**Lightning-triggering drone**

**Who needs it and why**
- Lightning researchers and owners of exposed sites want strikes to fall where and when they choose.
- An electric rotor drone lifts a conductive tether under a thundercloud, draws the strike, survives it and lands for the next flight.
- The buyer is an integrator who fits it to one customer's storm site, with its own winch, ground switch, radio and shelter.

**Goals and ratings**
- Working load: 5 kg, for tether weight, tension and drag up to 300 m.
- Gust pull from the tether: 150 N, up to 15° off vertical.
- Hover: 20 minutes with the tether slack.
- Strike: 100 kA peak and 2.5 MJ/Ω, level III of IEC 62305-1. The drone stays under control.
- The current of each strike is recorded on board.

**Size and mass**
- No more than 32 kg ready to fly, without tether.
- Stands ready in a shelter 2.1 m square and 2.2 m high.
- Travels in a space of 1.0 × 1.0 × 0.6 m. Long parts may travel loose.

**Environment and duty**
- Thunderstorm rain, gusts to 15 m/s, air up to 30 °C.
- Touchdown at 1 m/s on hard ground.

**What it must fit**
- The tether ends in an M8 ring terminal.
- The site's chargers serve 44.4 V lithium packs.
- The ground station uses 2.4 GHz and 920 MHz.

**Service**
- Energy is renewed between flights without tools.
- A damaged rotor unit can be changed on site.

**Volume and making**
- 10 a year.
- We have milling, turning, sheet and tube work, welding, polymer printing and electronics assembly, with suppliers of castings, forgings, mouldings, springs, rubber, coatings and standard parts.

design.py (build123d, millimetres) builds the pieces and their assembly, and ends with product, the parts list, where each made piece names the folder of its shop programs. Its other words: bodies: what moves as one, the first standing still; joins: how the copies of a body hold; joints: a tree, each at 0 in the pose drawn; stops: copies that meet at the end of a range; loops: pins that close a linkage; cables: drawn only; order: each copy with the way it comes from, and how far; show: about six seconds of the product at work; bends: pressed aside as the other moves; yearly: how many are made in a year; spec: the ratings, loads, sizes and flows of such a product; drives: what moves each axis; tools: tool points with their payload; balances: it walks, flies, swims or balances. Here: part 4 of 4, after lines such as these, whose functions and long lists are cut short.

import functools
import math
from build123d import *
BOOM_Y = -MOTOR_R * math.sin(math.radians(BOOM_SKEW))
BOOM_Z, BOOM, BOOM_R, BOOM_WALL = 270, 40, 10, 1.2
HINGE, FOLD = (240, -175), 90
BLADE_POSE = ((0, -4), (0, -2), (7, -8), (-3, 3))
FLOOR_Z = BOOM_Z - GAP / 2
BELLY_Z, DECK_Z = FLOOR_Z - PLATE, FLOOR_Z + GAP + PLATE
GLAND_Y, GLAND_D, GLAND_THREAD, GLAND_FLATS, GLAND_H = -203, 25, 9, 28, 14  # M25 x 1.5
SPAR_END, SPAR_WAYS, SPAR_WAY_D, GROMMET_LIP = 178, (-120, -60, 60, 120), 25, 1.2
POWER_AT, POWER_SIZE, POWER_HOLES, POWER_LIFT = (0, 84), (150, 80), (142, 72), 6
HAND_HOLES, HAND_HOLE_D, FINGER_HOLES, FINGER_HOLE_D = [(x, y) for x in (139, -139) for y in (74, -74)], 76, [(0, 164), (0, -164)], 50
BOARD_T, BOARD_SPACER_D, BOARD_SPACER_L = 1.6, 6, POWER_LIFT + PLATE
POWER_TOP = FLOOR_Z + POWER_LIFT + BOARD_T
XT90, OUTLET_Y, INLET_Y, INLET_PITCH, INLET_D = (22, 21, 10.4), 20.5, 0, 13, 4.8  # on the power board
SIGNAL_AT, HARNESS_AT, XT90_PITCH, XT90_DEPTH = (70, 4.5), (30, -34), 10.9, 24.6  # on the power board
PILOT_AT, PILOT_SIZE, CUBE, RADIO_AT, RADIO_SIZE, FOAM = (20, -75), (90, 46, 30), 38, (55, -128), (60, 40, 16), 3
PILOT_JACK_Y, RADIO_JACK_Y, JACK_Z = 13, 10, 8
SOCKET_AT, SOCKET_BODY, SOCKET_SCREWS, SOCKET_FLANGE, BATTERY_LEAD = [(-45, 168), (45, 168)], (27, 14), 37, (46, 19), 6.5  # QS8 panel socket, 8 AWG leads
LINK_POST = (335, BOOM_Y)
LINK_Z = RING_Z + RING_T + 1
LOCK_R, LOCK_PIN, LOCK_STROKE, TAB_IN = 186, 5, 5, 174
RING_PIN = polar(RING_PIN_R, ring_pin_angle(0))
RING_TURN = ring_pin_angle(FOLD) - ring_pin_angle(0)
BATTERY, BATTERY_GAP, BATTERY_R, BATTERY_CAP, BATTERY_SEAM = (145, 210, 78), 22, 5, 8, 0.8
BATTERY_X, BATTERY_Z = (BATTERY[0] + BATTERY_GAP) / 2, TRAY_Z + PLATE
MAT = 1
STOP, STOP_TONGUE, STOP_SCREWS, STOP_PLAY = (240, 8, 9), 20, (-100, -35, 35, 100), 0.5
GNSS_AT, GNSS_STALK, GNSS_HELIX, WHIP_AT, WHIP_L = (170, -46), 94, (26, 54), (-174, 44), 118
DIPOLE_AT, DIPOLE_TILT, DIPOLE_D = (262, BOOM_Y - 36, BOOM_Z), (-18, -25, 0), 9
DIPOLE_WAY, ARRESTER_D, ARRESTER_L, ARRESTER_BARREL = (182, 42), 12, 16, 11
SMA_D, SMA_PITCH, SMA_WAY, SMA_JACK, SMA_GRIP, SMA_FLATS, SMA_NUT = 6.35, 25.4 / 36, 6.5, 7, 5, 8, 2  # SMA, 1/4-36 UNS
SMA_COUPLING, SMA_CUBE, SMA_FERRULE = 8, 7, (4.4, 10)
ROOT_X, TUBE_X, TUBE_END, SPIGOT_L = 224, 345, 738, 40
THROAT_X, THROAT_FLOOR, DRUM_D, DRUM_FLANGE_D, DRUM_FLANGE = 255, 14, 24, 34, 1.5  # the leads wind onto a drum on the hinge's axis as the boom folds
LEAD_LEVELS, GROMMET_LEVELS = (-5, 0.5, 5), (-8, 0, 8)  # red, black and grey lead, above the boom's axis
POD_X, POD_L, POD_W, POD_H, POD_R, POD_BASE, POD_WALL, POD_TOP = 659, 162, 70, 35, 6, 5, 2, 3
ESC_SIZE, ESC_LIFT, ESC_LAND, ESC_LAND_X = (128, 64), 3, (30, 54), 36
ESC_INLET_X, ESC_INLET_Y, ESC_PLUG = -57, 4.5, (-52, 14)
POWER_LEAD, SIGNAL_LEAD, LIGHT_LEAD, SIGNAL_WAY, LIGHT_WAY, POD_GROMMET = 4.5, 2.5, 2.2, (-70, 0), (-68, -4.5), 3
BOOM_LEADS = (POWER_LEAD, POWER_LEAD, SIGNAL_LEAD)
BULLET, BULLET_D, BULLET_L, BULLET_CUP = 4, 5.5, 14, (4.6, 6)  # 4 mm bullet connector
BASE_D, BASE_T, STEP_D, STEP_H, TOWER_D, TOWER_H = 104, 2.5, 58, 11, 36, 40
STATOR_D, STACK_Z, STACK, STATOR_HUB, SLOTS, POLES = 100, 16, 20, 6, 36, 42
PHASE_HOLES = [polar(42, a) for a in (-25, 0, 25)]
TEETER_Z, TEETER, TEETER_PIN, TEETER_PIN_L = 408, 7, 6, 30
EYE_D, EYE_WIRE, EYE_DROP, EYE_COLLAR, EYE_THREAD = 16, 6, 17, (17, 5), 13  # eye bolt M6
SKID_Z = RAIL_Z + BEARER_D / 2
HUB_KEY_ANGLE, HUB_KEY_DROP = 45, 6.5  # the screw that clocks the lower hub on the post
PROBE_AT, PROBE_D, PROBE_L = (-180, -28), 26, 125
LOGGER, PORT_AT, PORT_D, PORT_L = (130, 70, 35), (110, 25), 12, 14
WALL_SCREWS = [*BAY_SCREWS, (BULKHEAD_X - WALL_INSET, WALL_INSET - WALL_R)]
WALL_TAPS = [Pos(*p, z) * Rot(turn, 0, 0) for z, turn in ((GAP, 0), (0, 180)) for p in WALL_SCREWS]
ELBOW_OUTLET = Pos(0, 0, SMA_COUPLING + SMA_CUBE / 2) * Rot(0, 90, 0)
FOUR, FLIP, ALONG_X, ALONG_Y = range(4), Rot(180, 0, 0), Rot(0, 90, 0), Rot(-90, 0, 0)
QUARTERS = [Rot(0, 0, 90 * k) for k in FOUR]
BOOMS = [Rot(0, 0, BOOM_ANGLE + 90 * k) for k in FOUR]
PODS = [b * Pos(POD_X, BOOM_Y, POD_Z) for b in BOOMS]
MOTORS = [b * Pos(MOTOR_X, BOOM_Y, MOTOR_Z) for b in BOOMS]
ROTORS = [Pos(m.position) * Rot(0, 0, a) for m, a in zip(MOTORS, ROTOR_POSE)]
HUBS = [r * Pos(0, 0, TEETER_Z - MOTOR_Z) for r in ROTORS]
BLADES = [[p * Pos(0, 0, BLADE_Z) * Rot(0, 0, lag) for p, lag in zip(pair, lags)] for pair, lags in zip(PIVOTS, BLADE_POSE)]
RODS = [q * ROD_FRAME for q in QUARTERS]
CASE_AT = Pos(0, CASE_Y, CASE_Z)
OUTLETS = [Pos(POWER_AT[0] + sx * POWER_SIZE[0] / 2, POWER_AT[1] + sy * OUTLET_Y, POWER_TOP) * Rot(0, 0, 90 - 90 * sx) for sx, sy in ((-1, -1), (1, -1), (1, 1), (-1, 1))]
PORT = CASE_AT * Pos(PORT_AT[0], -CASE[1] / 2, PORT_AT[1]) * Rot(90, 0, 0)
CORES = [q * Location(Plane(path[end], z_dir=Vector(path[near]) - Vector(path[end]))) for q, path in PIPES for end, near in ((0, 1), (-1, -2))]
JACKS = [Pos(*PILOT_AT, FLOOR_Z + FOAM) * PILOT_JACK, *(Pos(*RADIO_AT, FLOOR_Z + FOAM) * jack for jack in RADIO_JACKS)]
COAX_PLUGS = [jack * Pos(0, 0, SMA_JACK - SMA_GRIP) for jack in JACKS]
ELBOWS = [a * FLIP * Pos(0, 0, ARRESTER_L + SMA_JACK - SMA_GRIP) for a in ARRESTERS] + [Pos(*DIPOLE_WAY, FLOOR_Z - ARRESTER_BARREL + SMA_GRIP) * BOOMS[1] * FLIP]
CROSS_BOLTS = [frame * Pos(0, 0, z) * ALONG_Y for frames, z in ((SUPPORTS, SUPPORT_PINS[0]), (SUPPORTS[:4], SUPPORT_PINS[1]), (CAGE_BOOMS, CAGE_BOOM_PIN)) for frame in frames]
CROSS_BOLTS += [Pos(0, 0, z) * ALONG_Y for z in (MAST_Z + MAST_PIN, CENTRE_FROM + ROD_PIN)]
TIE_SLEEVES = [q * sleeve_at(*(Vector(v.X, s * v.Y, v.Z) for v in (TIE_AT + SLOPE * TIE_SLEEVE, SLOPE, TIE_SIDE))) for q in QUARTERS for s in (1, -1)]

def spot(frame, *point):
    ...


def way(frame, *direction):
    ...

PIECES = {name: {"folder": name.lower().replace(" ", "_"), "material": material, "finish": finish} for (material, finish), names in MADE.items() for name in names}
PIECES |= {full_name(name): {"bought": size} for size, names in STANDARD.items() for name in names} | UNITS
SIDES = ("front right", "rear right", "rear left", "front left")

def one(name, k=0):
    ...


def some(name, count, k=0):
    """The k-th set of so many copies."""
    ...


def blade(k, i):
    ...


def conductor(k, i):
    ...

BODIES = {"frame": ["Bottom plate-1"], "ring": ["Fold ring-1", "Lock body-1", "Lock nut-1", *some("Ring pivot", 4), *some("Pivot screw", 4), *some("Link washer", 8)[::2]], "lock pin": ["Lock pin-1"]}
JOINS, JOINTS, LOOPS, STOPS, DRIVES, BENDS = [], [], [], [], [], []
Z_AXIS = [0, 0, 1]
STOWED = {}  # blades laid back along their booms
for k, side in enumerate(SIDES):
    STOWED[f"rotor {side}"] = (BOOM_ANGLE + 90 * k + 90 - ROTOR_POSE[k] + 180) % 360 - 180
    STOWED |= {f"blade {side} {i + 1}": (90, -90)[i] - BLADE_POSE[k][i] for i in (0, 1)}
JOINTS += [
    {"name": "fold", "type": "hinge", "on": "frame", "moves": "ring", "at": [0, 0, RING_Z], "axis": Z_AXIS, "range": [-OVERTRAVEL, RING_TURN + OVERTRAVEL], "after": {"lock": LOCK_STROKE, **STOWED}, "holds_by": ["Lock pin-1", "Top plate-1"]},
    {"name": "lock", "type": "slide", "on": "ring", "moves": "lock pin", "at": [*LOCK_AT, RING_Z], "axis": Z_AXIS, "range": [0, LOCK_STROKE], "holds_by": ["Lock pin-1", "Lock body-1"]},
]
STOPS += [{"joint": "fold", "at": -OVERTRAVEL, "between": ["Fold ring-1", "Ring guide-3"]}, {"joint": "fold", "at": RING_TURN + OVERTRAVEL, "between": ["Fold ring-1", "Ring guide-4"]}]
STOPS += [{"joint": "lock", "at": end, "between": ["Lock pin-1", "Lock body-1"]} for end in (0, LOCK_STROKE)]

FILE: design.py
for k, side in enumerate(SIDES):
    each = lambda *names: [one(name, k) for name in names]
    BODIES[f"link {side}"] = each("Fold link")
    BODIES[f"boom {side}"] = [*each("Boom root", "Lead drum", "Root grommet", "Boom", "Root screw", "Link post", "Link post screw", "Nut bar", "Pod base", "Pod grommet", "Thermal pad", "Speed controller", "Pod cover", "End cap", "Navigation LED", "Light lens", "Motor base", "Phase block", "Motor stator"),
                              one("Link washer", 2 * k + 1), *some("Hinge bush", 2, k), *some("Pod bolt", 3, k), *some("Controller screw", 6, k), *some("Pod screw", 4, k), *some("Motor screw", 4, k),
                              *some("Pod dowel", 2, k), *some("Phase socket", 3, k), *some("Phase plug", 3, k), *some("Stator screw", 4, k), *some("Bearing outer ring", 2, k), *(["Antenna clip-1", "Dipole antenna-1"] if k == 1 else [])]
    BODIES[f"rotor {side}"] = [*each("Motor shaft", "Shaft clip", "Bearing spring", "Motor bell", "Motor rotor", "Prop yoke"), *some("Yoke screw", 4, k), *some("Teeter bush", 2, k), *some("Bearing inner ring", 2, k)]
    BODIES[f"hub {side}"] = [*each("Prop hub", "Teeter pin", "Teeter washer", "Teeter nut", "Teeter pad", "Hub cap"), *some("Hub screw", 4, k), *some("Friction shim", 4, k), *some("Pivot washer", 4, k),
                             *some("Teeter buffer", 2, k), *some("Wave washer", 2, k), *some("Pivot bolt", 2, k), *some("Shoulder washer", 2, k), *some("Pivot nut", 2, k)]
    JOINTS += [
        {"name": f"link {side}", "type": "hinge", "on": "ring", "moves": f"link {side}", "at": spot(BOOMS[k], *RING_PIN, LINK_Z), "axis": Z_AXIS},
        {"name": f"boom {side}", "type": "hinge", "on": "frame", "moves": f"boom {side}", "at": spot(BOOMS[k], *HINGE, BOOM_Z), "axis": Z_AXIS},
        {"name": f"rotor {side}", "type": "hinge", "on": f"boom {side}", "moves": f"rotor {side}", "at": spot(MOTORS[k], 0, 0, TOWER_H / 2), "axis": Z_AXIS},
        {"name": f"teeter {side}", "type": "hinge", "on": f"rotor {side}", "moves": f"hub {side}", "at": spot(HUBS[k], 0, 0, 0), "axis": way(HUBS[k], 0, 1, 0), "range": [-TEETER, TEETER], "holds_by": each("Teeter pad", "Prop yoke")},
    ]
    LOOPS.append({"between": [f"link {side}", f"boom {side}"], "at": spot(BOOMS[k], *LINK_POST, LINK_Z), "axis": Z_AXIS})
    STOPS += [{"joint": f"teeter {side}", "at": end, "between": [buffer, one("Prop yoke", k)]} for end, buffer in zip((-TEETER, TEETER), some("Teeter buffer", 2, k))]
    BENDS.append(each("Teeter pad", "Prop yoke"))
    DRIVES.append({"joint": f"rotor {side}", "by": each("Motor stator", "Motor rotor"), "rated": 5, "peak": 9.5, "speed": 4200 * 6, "brake": False})
    for i in (0, 1):
        name, ends = f"blade {side} {i + 1}", [end - BLADE_POSE[k][i] for end in (-90, 90)]
        BODIES[name] = [blade(k, i), one("Blade bush", 2 * k + i)]
        JOINS.append([*BODIES[name], "glue"])
        JOINTS.append({"name": name, "type": "hinge", "on": f"hub {side}", "moves": name, "at": spot(BLADES[k][i], 0, 0, 0), "axis": Z_AXIS, "range": ends, "holds_by": [one("Friction shim", 4 * k + 2 * i + 1), blade(k, i)]})
        STOPS += [{"joint": name, "at": end, "between": [blade(k, i), one("Prop hub", k)]} for end in ends]
        JOINS += [[one("Hinge bush", 2 * k + i), one("Boom root", k), "press"], [one("Bearing outer ring", 2 * k + i), one("Motor base", k), "press"], [one("Bearing inner ring", 2 * k + i), one("Motor shaft", k), "glue"]]
        JOINS += [[one("Teeter bush", 2 * k + i), one("Prop yoke", k), "press"], [one("Teeter buffer", 2 * k + i), one("Prop hub", k), "glue"], [one("Pod dowel", 2 * k + i), one("Pod base", k), "press"]]
        JOINS += [[core, conductor(k, i), "glue"] for core in (*some("Conductor core", 2, 2 * k + i), one("Tap core", 2 * k + i))] + [[one("Conductor core", 16 + 2 * k + i), one("Cage tie", k), "glue"]]
        JOINS += [[conductor(k, i), one(name, k), "snap"] for name in ("Upper tee", "Lower tee")]
        JOINS += [[one("Tie sleeve", 2 * k + i), held, "crimp"] for held in (conductor(k, i), one("Cage tie", (k - i) % 4))]
        JOINS += [[one(f"{end} clamp", 2 * k + i), held, "clamp"] for end in ("Earth", "Crown") for held in (f"{end} ring-1", conductor(k, i))]
        JOINS += [[one("Cage boom", 4 * i + k), one(("Upper tee", "Lower tee")[i], k), "glue"], [one("Rod clip", 4 * i + k), one("Rod support", 4 + k), "glue"], [one("Rod clip", 4 * i + k), one("Slanted rod", k), "clamp"]]
    JOINS += [[*each(a, b), how] for a, b, how in (("Boom", "Boom root", "glue"), ("Lead drum", "Boom root", "glue"), ("Root grommet", "Boom root", "glue"), ("Nut bar", "Boom", "glue"), ("Thermal pad", "Pod base", "glue"), ("Pod grommet", "Pod base", "glue"),
                                                  ("End cap", "Boom", "glue"), ("Navigation LED", "End cap", "glue"), ("Light lens", "End cap", "glue"), ("Motor rotor", "Motor bell", "glue"), ("Phase block", "Motor base", "glue"),
                                                  ("Shaft clip", "Motor shaft", "snap"), ("Teeter pad", "Hub cap", "glue"), ("Rod clamp", "Slanted rod", "clamp"), ("Tip cap", "Slanted rod", "press"))]
    JOINS += [[one("Boom socket", k), "Power board-1", "solder"], [one("Ring stay", k), "Earth ring-1", "snap"], [one("Ring stay", k), one("Landing rail", (0, 1, 1, 0)[k]), "glue"]]
    JOINS += [[one("Side wall", k), held, "glue"] for held in (one("Side wall", (k + 1) % 4), *some("Pillar", 3, k))] + [[insert, one("Side wall", k), "press"] for insert in some("Wall insert", len(WALL_TAPS), k)]
JOINS += [[clamp_name, "Crown ring-1", "clamp"] for clamp_name in some("Rod clamp", 5)]
JOINS += [[plug, "Bottom plate-1", "snap"] for plug in some("Blanking plug", 4) + some("Small blanking plug", 2)] + [[hose, "Bottom plate-1", "glue"] for hose in some("Drain hose", 2)]
JOINS += [[rail, tube_name, "glue"] for rail in some("Landing rail", 2) for tube_name in some("Cross tube", 2) + some("Bearer tube", 2)]
JOINS += [[mat, "Battery tray-1", "glue"] for mat in some("Battery mat", 2)]
JOINS += [[one("Spar grommet", k), one("Spar", k // 4), "snap"] for k in range(8)]
# The straps close with hook and loop
JOINS += [[strap, held, "tie"] for strap in some("Battery strap", 2) for held in some("Battery", 2)]
# Foam pads, mats, gaskets, liner and thermal pads hold by adhesive film
JOINS += [[a, b, "glue"] for a, b in (("Deck liner-1", "Top plate-1"), ("Wall gasket-1", "Bottom plate-1"), ("Wall gasket-2", "Top plate-1"), ("Post boot-1", "Landing plate-1"), ("Post-1", "Post flange-1"), ("Post-1", "Post flange-2"), ("Post-1", "Lower hub-1"), ("Tether anchor-1", "Landing rail-1"), ("Rail bar-1", "Landing rail-1"), ("Rail bar-2", "Landing rail-2"), ("Mast-1", "Crown-1"),
                                      ("Foam pad-1", "Bottom plate-1"), ("Foam pad-1", "Autopilot-1"), ("Foam pad-2", "Bottom plate-1"), ("Foam pad-2", "Radio-1"), ("Foam pad-3", "Logger case-1"), ("Foam pad-3", "Strike logger-1"),
                                      ("Current probe-1", "Logger case-1"), ("Antenna clip-1", "Boom root-2"), ("Antenna clip-1", "Dipole antenna-1"))]
# The phase plugs are potted in their block, and mate as the pod's cover goes down its dowels.
JOINS += [[one("Phase socket", k), one("Speed controller", k // 3), "solder"] for k in range(12)] + [[one("Phase plug", k), one("Phase block", k // 3), "glue"] for k in range(12)]
# Plugs hold by their spring contacts and tip caps by their stretch, and all pull off by hand
JOINS += [[one(f"{name} plug", k), one(f"{name} socket", k), "press"] for name, count in (("Battery", 2), ("Boom", 4), ("Phase", 12)) for k in range(count)]
JOINS += [["Crown ring-1", "Crown-1", "snap"], ["Tether lug-1", "Earth ring-1", "weld"], ["Tip cap-5", "Centre rod-1", "press"],
          ["Rod clamp-5", "Centre link-1", "clamp"], ["Centre link-1", "Rod sleeve-1", "crimp"], ["Centre rod-1", "Rod sleeve-1", "crimp"]]


# ---------------------------------------------------------------- wiring
def lead(d, finish, *route):
    """A cable along straight runs between (body, point), with each corner rounded to over three diameters."""
    points = [Vector(p) for _, p in route]
    runs = [(b - a).normalized() for a, b in zip(points, points[1:])]
    through = [(route[0][0], points[0], runs[0])]
    for (body, _), corner, u, v in zip(route[1:], points[1:], runs, runs[1:]):
        back = max(3.2 * d * math.tan(math.radians(u.get_angle(v)) / 2), 2)
        through += [(body, corner - u * back, u), (body, corner + v * back, v)]
    through.append((route[-1][0], points[-1], runs[-1]))
    return {"d": d, "finish": finish, "through": [[body, [round(c, 2) for c in p], [round(c, 4) for c in u]] for body, p, u in through]}


def fixed(*points):
    return [("frame", p) for p in points]


RED, DARK, GREY = "red rubber", "black rubber", "grey rubber"


def hairpin(width, z, end):
    """A lead's spare length, doubled back in the boom past the pod's way: it lets the controller be lifted out for soldering."""
    return [(-190, -width / 2, z), (-130, -width, z), (25, -width, z), (25, width, z), (-10, width, z), (-35, end[1], z), (*end, z)]


# Between gland and root grommet the leads lie in a bow in the lobe's pocket. A fold winds 23 mm of it onto the drum, and leaves it slack.
DRUM_Y = HINGE[1] - DRUM_D / 2 - 3
BOW = [(131, GLAND_Y), (158, -159), (186, -159), (214, DRUM_Y), (HINGE[0] - 2, DRUM_Y)]
CABLES = []
for k, side in enumerate(SIDES):
    boom, pod, motor, outlet, body = BOOMS[k], PODS[k], MOTORS[k], OUTLETS[k], f"boom {side}"
    plug_y = outlet.position.Y
    bay = [[(SPAR_WAYS[0], plug_y), (SPAR_WAYS[0], -70)], [(SPAR_WAYS[3], plug_y), (SPAR_WAYS[3], -10)], [(122, plug_y)], [(-125, plug_y)]][k]
    plan = bay + [spot(boom, *p)[:2] for p in ((78 if k == 1 else 0, GLAND_Y), *BOW)]
    header = spot(outlet, SIGNAL_AT[0] - POWER_SIZE[0] / 2, (-1, 1)[k % 2] * (OUTLET_Y - SIGNAL_AT[1]), 1)
    starts = [[spot(outlet, XT90[0], s * XT90_PITCH / 2, XT90[2] / 2)] for s in (-1, 1)] + [[header, (*header[:2], BOOM_Z + LEAD_LEVELS[2])]]  # red on the plug's plus pole, pin 2; black on pin 1
    ends = [[*hairpin(s * 14.5, -26 - s * 4, (ESC_INLET_X, s * ESC_INLET_Y)), (ESC_INLET_X, s * ESC_INLET_Y, POD_BASE + ESC_LIFT)] for s in (1, -1)]
    ends.append([*hairpin(12, -13, SIGNAL_WAY), (*SIGNAL_WAY, 25), (*ESC_PLUG, 25), (*ESC_PLUG, POD_BASE + ESC_LIFT + BOARD_T)])
    for d, finish, start, level, gripped, end in zip(BOOM_LEADS, (RED, DARK, GREY), starts, LEAD_LEVELS, GROMMET_LEVELS, ends):
        root = [(HINGE[0] + 3, DRUM_Y, BOOM_Z + level), (300, BOOM_Y, BOOM_Z + gripped), (TUBE_X + SPIGOT_L, BOOM_Y, BOOM_Z + gripped)]
        CABLES.append(lead(d, finish, *fixed(*start, *((*p, BOOM_Z + level) for p in plan)), *((body, spot(boom, *p)) for p in root), *((body, spot(pod, *p)) for p in end)))
    CABLES.append(lead(LIGHT_LEAD, DARK, *((body, spot(pod, *p)) for p in ((ESC_PLUG[0], -ESC_PLUG[1], POD_BASE + ESC_LIFT + BOARD_T), (ESC_PLUG[0], -ESC_PLUG[1], 23), (*LIGHT_WAY, 23), (*LIGHT_WAY, -36), (40, 0, -36), (58, 0, -20), (TUBE_END - POD_X - 8, 0, -20)))))
    CABLES += [lead(POWER_LEAD, DARK, (body, spot(motor, x, y, BULLET_CUP[1])), (body, spot(motor, x, y, STACK_Z - 4))) for x, y in PHASE_HOLES]
for x, y in SOCKET_AT:
    for across, finish in ((-INLET_PITCH / 2, RED), (INLET_PITCH / 2, DARK)):
        CABLES.append(lead(BATTERY_LEAD, finish, *fixed((x + across, BATTERY[1] / 2, BATTERY_Z + 48), (x + across, y, BATTERY_Z + 48), (x + across, y, DECK_Z + 25))))
        CABLES.append(lead(BATTERY_LEAD, finish, *fixed((x + across, y - SOCKET_BODY[1] / 2, DECK_Z - 11), (x + across, POWER_AT[1] + INLET_Y, DECK_Z - 11), (x + across, POWER_AT[1] + INLET_Y, POWER_TOP))))
PORT_Z, HARNESS = FLOOR_Z + FOAM + JACK_Z, (POWER_AT[0] + HARNESS_AT[0], POWER_AT[1] + HARNESS_AT[1])
FROM_ELBOW = [[spot(elbow * ELBOW_OUTLET, 0, 0, SMA_FERRULE[1] + run) for run in (0, 10)] for elbow in ELBOWS]
TO_PLUG = [[spot(plug, 0, 0, SMA_COUPLING + SMA_FERRULE[1] + run) for run in (14, 0)] for plug in COAX_PLUGS]
COAX_RUNS = [[(135, -76, PORT_Z), (113, -76, PORT_Z)], [(-135, 38, PORT_Z - 2), (-100, 38, PORT_Z - 2), (SPAR_WAYS[1], 40, BOOM_Z), (SPAR_WAYS[1], -110, BOOM_Z)],
             [(SPAR_WAYS[3] + 6, DIPOLE_WAY[1], BOOM_Z + 5), (SPAR_WAYS[3] + 6, 15, BOOM_Z + 5), (SPAR_WAYS[3] + 6, -8, BOOM_Z + 10), (SPAR_WAYS[3], -40, BOOM_Z), (SPAR_WAYS[3], -75, BOOM_Z), (138, -100, PORT_Z + 4)]]
CABLES += [lead(2.5, DARK, *fixed(*start, *run, *end)) for start, run, end in zip(FROM_ELBOW, COAX_RUNS, TO_PLUG)]
CABLES += [
    lead(4, GREY, *fixed((*HARNESS, POWER_TOP), (*HARNESS, BOOM_Z), (SPAR_WAYS[2], HARNESS[1], BOOM_Z), (SPAR_WAYS[2], PILOT_AT[1], BOOM_Z), (PILOT_AT[0] + CUBE / 2, PILOT_AT[1], BOOM_Z))),
    lead(3, GREY, *fixed((5, PILOT_AT[1] - PILOT_SIZE[1] / 2, PORT_Z), (5, RADIO_AT[1] + RADIO_JACK_Y, PORT_Z), (RADIO_AT[0] - RADIO_SIZE[0] / 2, RADIO_AT[1] + RADIO_JACK_Y, PORT_Z))),
    lead(2.5, DARK, *fixed(*FROM_ELBOW[3], spot(BOOMS[1], 205, -135, BOOM_Z - 42), spot(BOOMS[1], 226, -170, BOOM_Z - 42)), (f"boom {SIDES[1]}", spot(BOOMS[1], 236, -215, BOOM_Z - 42)),
         (f"boom {SIDES[1]}", spot(BOOMS[1], 244, -244, BOOM_Z - 24)), (f"boom {SIDES[1]}", spot(BOOMS[1] * Pos(DIPOLE_AT) * Rot(*DIPOLE_TILT), -DIPOLE_D / 2, 0, -14))),
    lead(3, DARK, *fixed(*(spot(CASE_AT, *p) for p in ((PROBE_AT[0] + PROBE_D / 2, PROBE_AT[1], 25), (-120, PROBE_AT[1], 25), (-95, 0, 25), (-LOGGER[0] / 2, 0, 25))))),
    lead(3, DARK, *fixed(spot(PORT, 0, 0, -PORT_L), spot(CASE_AT, PORT_AT[0], 0, PORT_AT[1]), spot(CASE_AT, LOGGER[0] / 2, 0, PORT_AT[1]))),
]


# ---------------------------------------------------------------- order of assembly
def put(names, side=(0, 0, 1), travel=60, **more):
    return {"put": [names] if isinstance(names, str) else list(names), "from": list(side), "travel": travel, **more}


def threaded(names, wire):
    return {"put": names, "along": wire}


def group(name, *steps):
    return {"group": name, "steps": list(steps)}


def bolted(*numbers):
    """The steps of these cross bolts, which lie parallel, and of their nuts."""
    return [put([one(name, n) for n in numbers], way(CROSS_BOLTS[numbers[0]], 0, 0, side), travel) for name, side, travel in (("Cross bolt", 1, 25), ("Cross nut", -1, 10))]


BELOW, RIGHT = (0, 0, -1), (1, 0, 0)
ORDER = [
    {"put": ["Landing rail-1"]}, put("Rail bar-1", (0, -1, 0), 150), put("Tether anchor-1", (0, 1, 0), 250), put(some("Cross tube", 2) + some("Bearer tube", 2), RIGHT, 200),
    group("right rail", {"put": ["Landing rail-2"]}, put("Rail bar-2", (0, -1, 0), 150)), put("@right rail", RIGHT, 200),
    put(some("Rubber foot", 4), BELOW), put(some("Foot washer", 4)), put(some("Foot screw", 4)), put(some("Ring stay", 2), (0, 1, 0)), put(some("Ring stay", 2, 1), (0, -1, 0)),
    group("horn", {"put": ["Spark horn-1"]}, put(one("Horn nut"), BELOW, 25)),
    group("post", {"put": ["Landing plate-1"]}, put("Tether eye-1", BELOW), put("Eye nut-1"), put("@horn"), put(one("Horn nut", 1), BELOW),
          put("Post flange-1"), put(some("Flange screw", 4), BELOW), put("Post-1"), put(one("Post screw"), RIGHT), put("Post boot-1", travel=200),
          put("Lower hub-1"), put(one("Post screw", 2), way(Rot(0, 0, HUB_KEY_ANGLE), *RIGHT)), put("Post flange-2"), put(one("Post screw", 1), RIGHT)),
    # The landing plate is bolted on before the glue in the rails sets, and so clocks the bearers.
    put("@post"), put(some("Landing screw", 4), travel=40), put(some("Landing nut", 4), BELOW),
    group("logger", {"put": ["Logger case-1"]}, put("Logger port-1", (0, -1, 0)), put("Port nut-1", (0, 1, 0), 30), put("Foam pad-3", travel=130), put("Strike logger-1", travel=130), put("Current probe-1", travel=130)),
    put("@logger", travel=200), put(some("Case washer", 4), travel=130), put(some("Case screw", 4), travel=130), put("Logger lid-1", (0, -1, 0), 120), put(some("Lid screw", 4)),
]
AIRFRAME = [
    {"put": ["Bottom plate-1"]}, put("Wall gasket-1"), put([*some("Pillar", 20), *some("Drain hose", 2), "Surge arrester-3"]), put([*some("Belly screw", 20), "Arrester nut-3"], BELOW),
    put(some("Spar", 2)), put(some("Spar screw", 4), BELOW), put(some("Spar nut", 4)), put(some("Spar grommet", 4), (0, -1, 0), 15), put(some("Spar grommet", 4, 1), (0, 1, 0), 15), put(some("Post spacer", 4)),
    group("power board", {"put": ["Power board-1"]}, put(some("Boom socket", 4))),
    group("carrier", {"put": ["Board carrier-1"]}, put(some("Power board screw", 4), BELOW), put(some("Board spacer", 4)), put("@power board"), put(some("Power board nut", 4))),
    put("@carrier", BELOW), put(some("Carrier screw", 4), BELOW), put(some("Carrier nut", 4)), put(some("Foam pad", 2)), put(["Autopilot-1", "Radio-1"]),
    *(put(one("Coax plug", k), way(jack, 0, 0, 1), 15) for k, jack in enumerate(JACKS)), put("Coax elbow-3"),
]
for k, side in enumerate(SIDES):
    AIRFRAME += [group(f"wall {side}", {"put": [one("Side wall", k)]}, put(some("Wall insert", len(WALL_SCREWS), 2 * k)), put(some("Wall insert", len(WALL_SCREWS), 2 * k + 1), BELOW)),
                 put(f"@wall {side}"), put(some("Wall screw", len(WALL_SCREWS), 2 * k + 1), BELOW)]
for k, side in enumerate(SIDES):
    out = way(BOOMS[k], 1, 0, 0)
    AIRFRAME += [
        group(f"controller {side}", {"put": [one("Speed controller", k)]}, put(some("Phase socket", 3, k))),
        # Each bell is balanced with its yoke to G6.3, with putty inside its top.
        group(f"bell {side}", {"put": [one("Motor bell", k)]}, put(one("Motor rotor", k), BELOW), put(one("Motor shaft", k), BELOW), put(one("Prop yoke", k)), put(some("Yoke screw", 4, k)),
              put(one("Teeter bush", 2 * k), way(HUBS[k], 0, 1, 0)), put(one("Teeter bush", 2 * k + 1), way(HUBS[k], 0, -1, 0))),
        # The loose stator's leads are passed through the phase block, soldered to the plugs, drawn back and potted.
        group(f"plugs {side}", {"put": [one("Phase block", k)]}, put(some("Phase plug", 3, k), BELOW)),
        group(f"motor {side}", {"put": [one("Motor base", k)]}, *(put([one("Bearing outer ring", 2 * k + i), one("Bearing inner ring", 2 * k + i)], (BELOW, Z_AXIS)[i]) for i in (0, 1)),
              put(f"@plugs {side}"), put(one("Motor stator", k)), put([*some("Stator screw", 4, k), one("Bearing spring", k)]), put(f"@bell {side}"),
              put(one("Shaft clip", k), way(ROTORS[k], -1, 0, 0), 80), put(one("Pod cover", k), BELOW), put(some("Motor screw", 4, k), BELOW)),
        group(f"light {side}", {"put": [one("End cap", k)]}, put(one("Navigation LED", k), way(BOOMS[k], -1, 0, 0)), put(one("Light lens", k), out)),
        group(f"pod {side}", {"put": [one("Pod base", k)]}, put(some("Pod dowel", 2, k))),
        group(f"boom {side}", {"put": [one("Boom root", k)]}, put(one("Root grommet", k), way(BOOMS[k], -1, 0, 0), 120), put(one("Hinge bush", 2 * k)), put(one("Hinge bush", 2 * k + 1), BELOW),
              put(one("Lead drum", k), way(BOOMS[k], 0, 1, 0)), put(one("Boom", k), out), put(one("Root screw", k)), put(one("Nut bar", k), out, 140),
              put(f"@pod {side}"), put(some("Pod bolt", 3, k)), put([one("Thermal pad", k), one("Pod grommet", k)]), put(f"@controller {side}"), put(some("Controller screw", 6, k)),
              put(f"@motor {side}"), put(some("Pod screw", 4, k), travel=100), put(f"@light {side}", out)),
        put(f"@boom {side}"), put(one("Hinge pin", k)), put(one("Cable gland", k), out, 20), put(one("Gland nut", k), way(BOOMS[k], -1, 0, 0), 10), put(one("Boom plug", k), way(OUTLETS[k], 1, 0, 0), 30),
    ]
AIRFRAME += [
    group("deck", {"put": ["Top plate-1"]}, put(["Deck liner-1", "Wall gasket-2"], BELOW), put(some("Surge arrester", 2), BELOW), put(some("Arrester nut", 2))),
    # The battery sockets are soldered to the power board's leads on the bench, and stand on them in the bay. A finger in the rear finger hole holds each up for its screws.
    put(some("Battery socket", 2)), put("@deck", travel=150),
    # The hinge bolts go in while deck and hinge plates are still loose, and locate them; the screws follow.
    put(some("Hinge plate", 4)), put(some("Hinge bolt", 4), travel=80), put(some("Hinge plate screw", 24)), put(some("Hinge washer", 4), BELOW), put(some("Hinge nut", 4), BELOW),
    put(some("Deck screw", 12)), put(name for k in FOUR for name in some("Wall screw", len(WALL_SCREWS), 2 * k)), put(some("Socket screw", 4)),
    # The leads of GNSS and whip are screwed to their arresters through the hand holes beneath them.
    *({"put": [one("Coax elbow", k)], "path": [[0, 0, -SMA_GRIP - 1], [hole[0] - x, hole[1] - y, 0], [0, 0, -60]]} for k, ((x, y), hole) in enumerate(zip((GNSS_AT, WHIP_AT), HAND_HOLES[1:]))),
    put(some("Blanking plug", 4) + some("Small blanking plug", 2), BELOW),
]
ORDER += [
    group("airframe", *AIRFRAME), put("@airframe"), put(some("Centre washer", 4)), put(some("Centre screw", 4), travel=80), put("Tray block-1"),
    group("ring", {"put": ["Fold ring-1"]}, put(["Lock body-1", "Lock pin-1"]), put("Lock nut-1", BELOW)), put(some("Tray spacer", 8)), put(some("Ring guide", 4)), put("@ring", travel=150),
    put(some("Ring pivot", 4) + some("Link post", 4)), put(some("Fold link", 4)), put(some("Link washer", 8)), put(some("Pivot screw", 4) + some("Link post screw", 4)),
    group("tray", {"put": ["Battery tray-1"]}, put(some("Battery mat", 2) + some("Battery stop", 2)), put(some("Stop screw", 8), BELOW),
          put("Rod hub-1", travel=80), put(some("Mast screw", 2), BELOW), put(some("Mast washer", 2), travel=12), put(some("Mast nut", 2), travel=15)),
    put("@tray", travel=150), put(some("Tray screw", 8)), put(["GNSS antenna-1", "Whip antenna-1"]),
    put("Antenna clip-1", way(BOOMS[1], 0, -1, 0)), put("Dipole antenna-1", way(BOOMS[1] * Rot(*DIPOLE_TILT), 0, 0, 1), 200), put("Coax elbow-4", BELOW, 10),
]
for k, side in enumerate(SIDES):
    shims, washers = some("Friction shim", 4, k), some("Pivot washer", 4, k)
    ORDER += [
        *(group(f"blade {side} {i + 1}", {"put": [blade(k, i)]}, put(one("Blade bush", 2 * k + i))) for i in (0, 1)),
        group(f"hub {side}", {"put": [one("Prop hub", k)]}, put(some("Teeter buffer", 2, k), BELOW)),
        # The propeller is stacked upside down on its two shoulder screws, which centre springs, shims and hub; the cap's screws go in last.
        group(f"propeller {side}", {"put": [one("Hub cap", k)]}, put(washers[::2]), put(some("Pivot bolt", 2, k)), put([one("Teeter pad", k), *some("Wave washer", 2, k)], BELOW), put(shims[1::2], BELOW),
              *(put(f"@blade {side} {i + 1}", BELOW) for i in (0, 1)), put(shims[::2], BELOW), put(f"@hub {side}", BELOW),
              put(washers[1::2], BELOW), put(some("Shoulder washer", 2, k), BELOW), put(some("Pivot nut", 2, k), BELOW), put(some("Hub screw", 4, k))),
        put(f"@propeller {side}"), put(one("Teeter pin", k), way(HUBS[k], 0, 1, 0)), put(one("Teeter washer", k), way(HUBS[k], 0, -1, 0)), put(one("Teeter nut", k), way(HUBS[k], 0, -1, 0)),
    ]
# From here on the cage is held by cross bolts and clamps, and comes down in the reverse order: rods, four corner frames of two conductors and a tie, cage booms, mast with crown.
ORDER += [put("Mast-1", travel=150), *bolted(20), put("Crown-1", travel=80)]
for k, quarter in enumerate(QUARTERS):
    ORDER += [put([one("Cage boom", k), one("Cage boom", 4 + k)], way(quarter, 1, 0, 0), 600), *bolted(12 + k, 16 + k), put([one("Upper tee", k), one("Lower tee", k)], way(quarter, 1, 0, 0), 100)]

ORDER += [
    group("crown ring", {"put": ["Crown ring-1"]}, *(put(some("Crown clamp", 2, k), way(quarter, 1, 0, 0), 30) for k, quarter in enumerate(QUARTERS)), put(some("Rod clamp", 5), travel=30)), put("@crown ring", travel=100),
    group("earth ring", {"put": ["Earth ring-1"]}, threaded(["Tether lug-1"], "Earth ring-1"), *(put(some("Earth clamp", 2, k), way(quarter, 1, 0, 0), 30) for k, quarter in enumerate(QUARTERS))), put("@earth ring", BELOW),
    put("Anchor screw-1", BELOW), put("Anchor washer-1", travel=20), put("Anchor nut-1", travel=20),
]
for k, quarter in enumerate(QUARTERS):  # the conductors snap into the tees before their glue sets, and so clock them
    for i, side in enumerate((1, -1)):
        name = f"conductor {2 * k + i + 1}"
        ORDER += [group(name, {"put": [conductor(k, i)]}, threaded([one("Tap core", 2 * k + i)], conductor(k, i)), put(some("Conductor core", 2, 2 * k + i), way(quarter, 0, -side, 0), 40)), put(f"@{name}", way(quarter, 0, side, 0), 40)]
for k in FOUR:  # a tap slides onto each cored end of a tie, its open hook round the conductor, and is crimped shut
    ORDER += [group(f"tie {k + 1}", {"put": [one("Cage tie", k)]}, *(put(one("Conductor core", n), way(CORES[n], 0, 0, -1), 40) for n in (16 + 2 * k, 17 + 2 * k))),
              put(f"@tie {k + 1}", travel=400), *(put(one("Tie sleeve", n), way(TIE_SLEEVES[n], 0, 0, 1), 40) for n in (2 * k, (2 * k + 3) % 8))]
for k, quarter in enumerate(QUARTERS):
    up = way(RODS[k], 0, 0, 1)
    ORDER += [put(one("Rod support", k), up, 600), put(one("Support coupler", k), up, 100), put(one("Slanted rod", k), way(quarter, 0, 1, 0), 80), put(one("Rod support", 4 + k), up, 100),
              *bolted(k, 4 + k, 8 + k), put(one("Rod clip", k), up, 820), put(one("Rod clip", 4 + k), up, 600), put([one("Clip screw", k), one("Clip screw", 4 + k)], way(RODS[k], 0, 1, 0), 20), put(one("Tip cap", k), up)]
ORDER += [put("Centre rod-1", travel=80), *bolted(21), put("Centre link-1", RIGHT, 40), put("Rod sleeve-1", travel=950), put("Tip cap-5")]
# The batteries go in last, as on every flying day: from the rear, over the rear stop and under the rod hub, until they meet the front stop and drop in.
ORDER += [{"put": [one("Battery", k)], "path": [[0, 0, STOP[2] - MAT + 0.5], [0, 240, 0], [60 * side, 0, 0], [0, 700, 0]]} for k, side in enumerate((-1, 1))]
ORDER += [{"put": some("Battery strap", 2), "in_place": "threaded"}]
ORDER += [{"put": [one("Battery plug", k)], "path": [[0, 0, 45], [100 * side, 60, 0], [0, 800, 0]]} for k, side in enumerate((-1, 1))]

SPIN = {f"rotor {side}": (1, -1)[k % 2] for k, side in enumerate(SIDES)}
product = {
    "name": "Lightning-triggering aerial drone: a quadcopter in a protective cage",
    "yearly": 10,
    "pieces": PIECES,
    "bodies": BODIES,
    "joins": JOINS,
    "joints": JOINTS,
    "loops": LOOPS,
    "stops": STOPS,
    "bends": BENDS,
    "drives": DRIVES,
    # The payload is an estimate of the tether with its tension and drag. The tether hangs on the eye, and its slack tail is bolted to the lug.
    "tools": [{"on": "Tether eye-1", "at": [0, 0, SKID_Z - EYE_DROP - EYE_D / 2], "payload_kg": 5}],
    "balances": True,
    # Rails: 44.4 V, 76 A in hover (100 A with the whole tether) and 340 A for seconds: two batteries in parallel, each behind its own protection circuit > QS8 plugs (the main switch, 170 A each at the peak) > deck sockets > 8 AWG leads > power board.
    #   44.4 V, 19 to 25 A in hover and 85 A for seconds to each boom: XT90 outlet > red and black 12 AWG silicone lead through gland, hinge and boom > speed controller.
    #   5 V, 2 x 1 A: converters on the power board > harness > autopilot > radio.  12 V and 3.3 V, 0.1 A: converters on each speed controller.
    # Each motor: its speed controller, by three bullet plugs, 30 to 38 A in hover and 100 A at peak torque; throttle and telemetry by the grey lead, through power board and harness to the autopilot.
    # Each navigation LED: its speed controller, by a twin lead.
    # GNSS antenna > arrester > coax > autopilot.  Whip and dipole > an arrester each > coax > radio.  The stop command comes by radio.
    # The logger has its own cell and only the leads of its probe and its port, so that no wire joins cage and aircraft; only the spark horn's gap does.
    "cables": CABLES,
    "order": ORDER,
    "show": [
        {"move": {name: STOWED[name] + 2160 * hand for name, hand in SPIN.items()}, "seconds": 3.5},
        {"move": {"lock": LOCK_STROKE, **{name: angle for name, angle in STOWED.items() if name not in SPIN}}, "seconds": 0.8},
        {"move": {"fold": RING_TURN}, "seconds": 1.2},
        {"move": {"fold": 0}, "seconds": 1},
        {"move": {"lock": 0, **{name: 0 for name in STOWED if name not in SPIN}}, "seconds": 0.8},
    ],
    # The mass is an estimate: aircraft 10.4 kg, batteries 8 to 9 kg, cage, landing frame and logger 5 to 6 kg.
    # Watts and run time are those of a hover with a slack tether.
    "spec": {"grams": 24500, "volts": 44.4, "watts": 3400, "run_hours": 0.33, "use": "outdoor", "rpm": 4200, "ambient": 30,
             "loads": [{"on": "Prop yoke-1", "newtons": 200, "way": [0, 0, 1]}, *({"on": name, "newtons": 150, "way": [0, 0, -1]} for name in ("Tether eye-1", "Tether lug-1"))]},
}
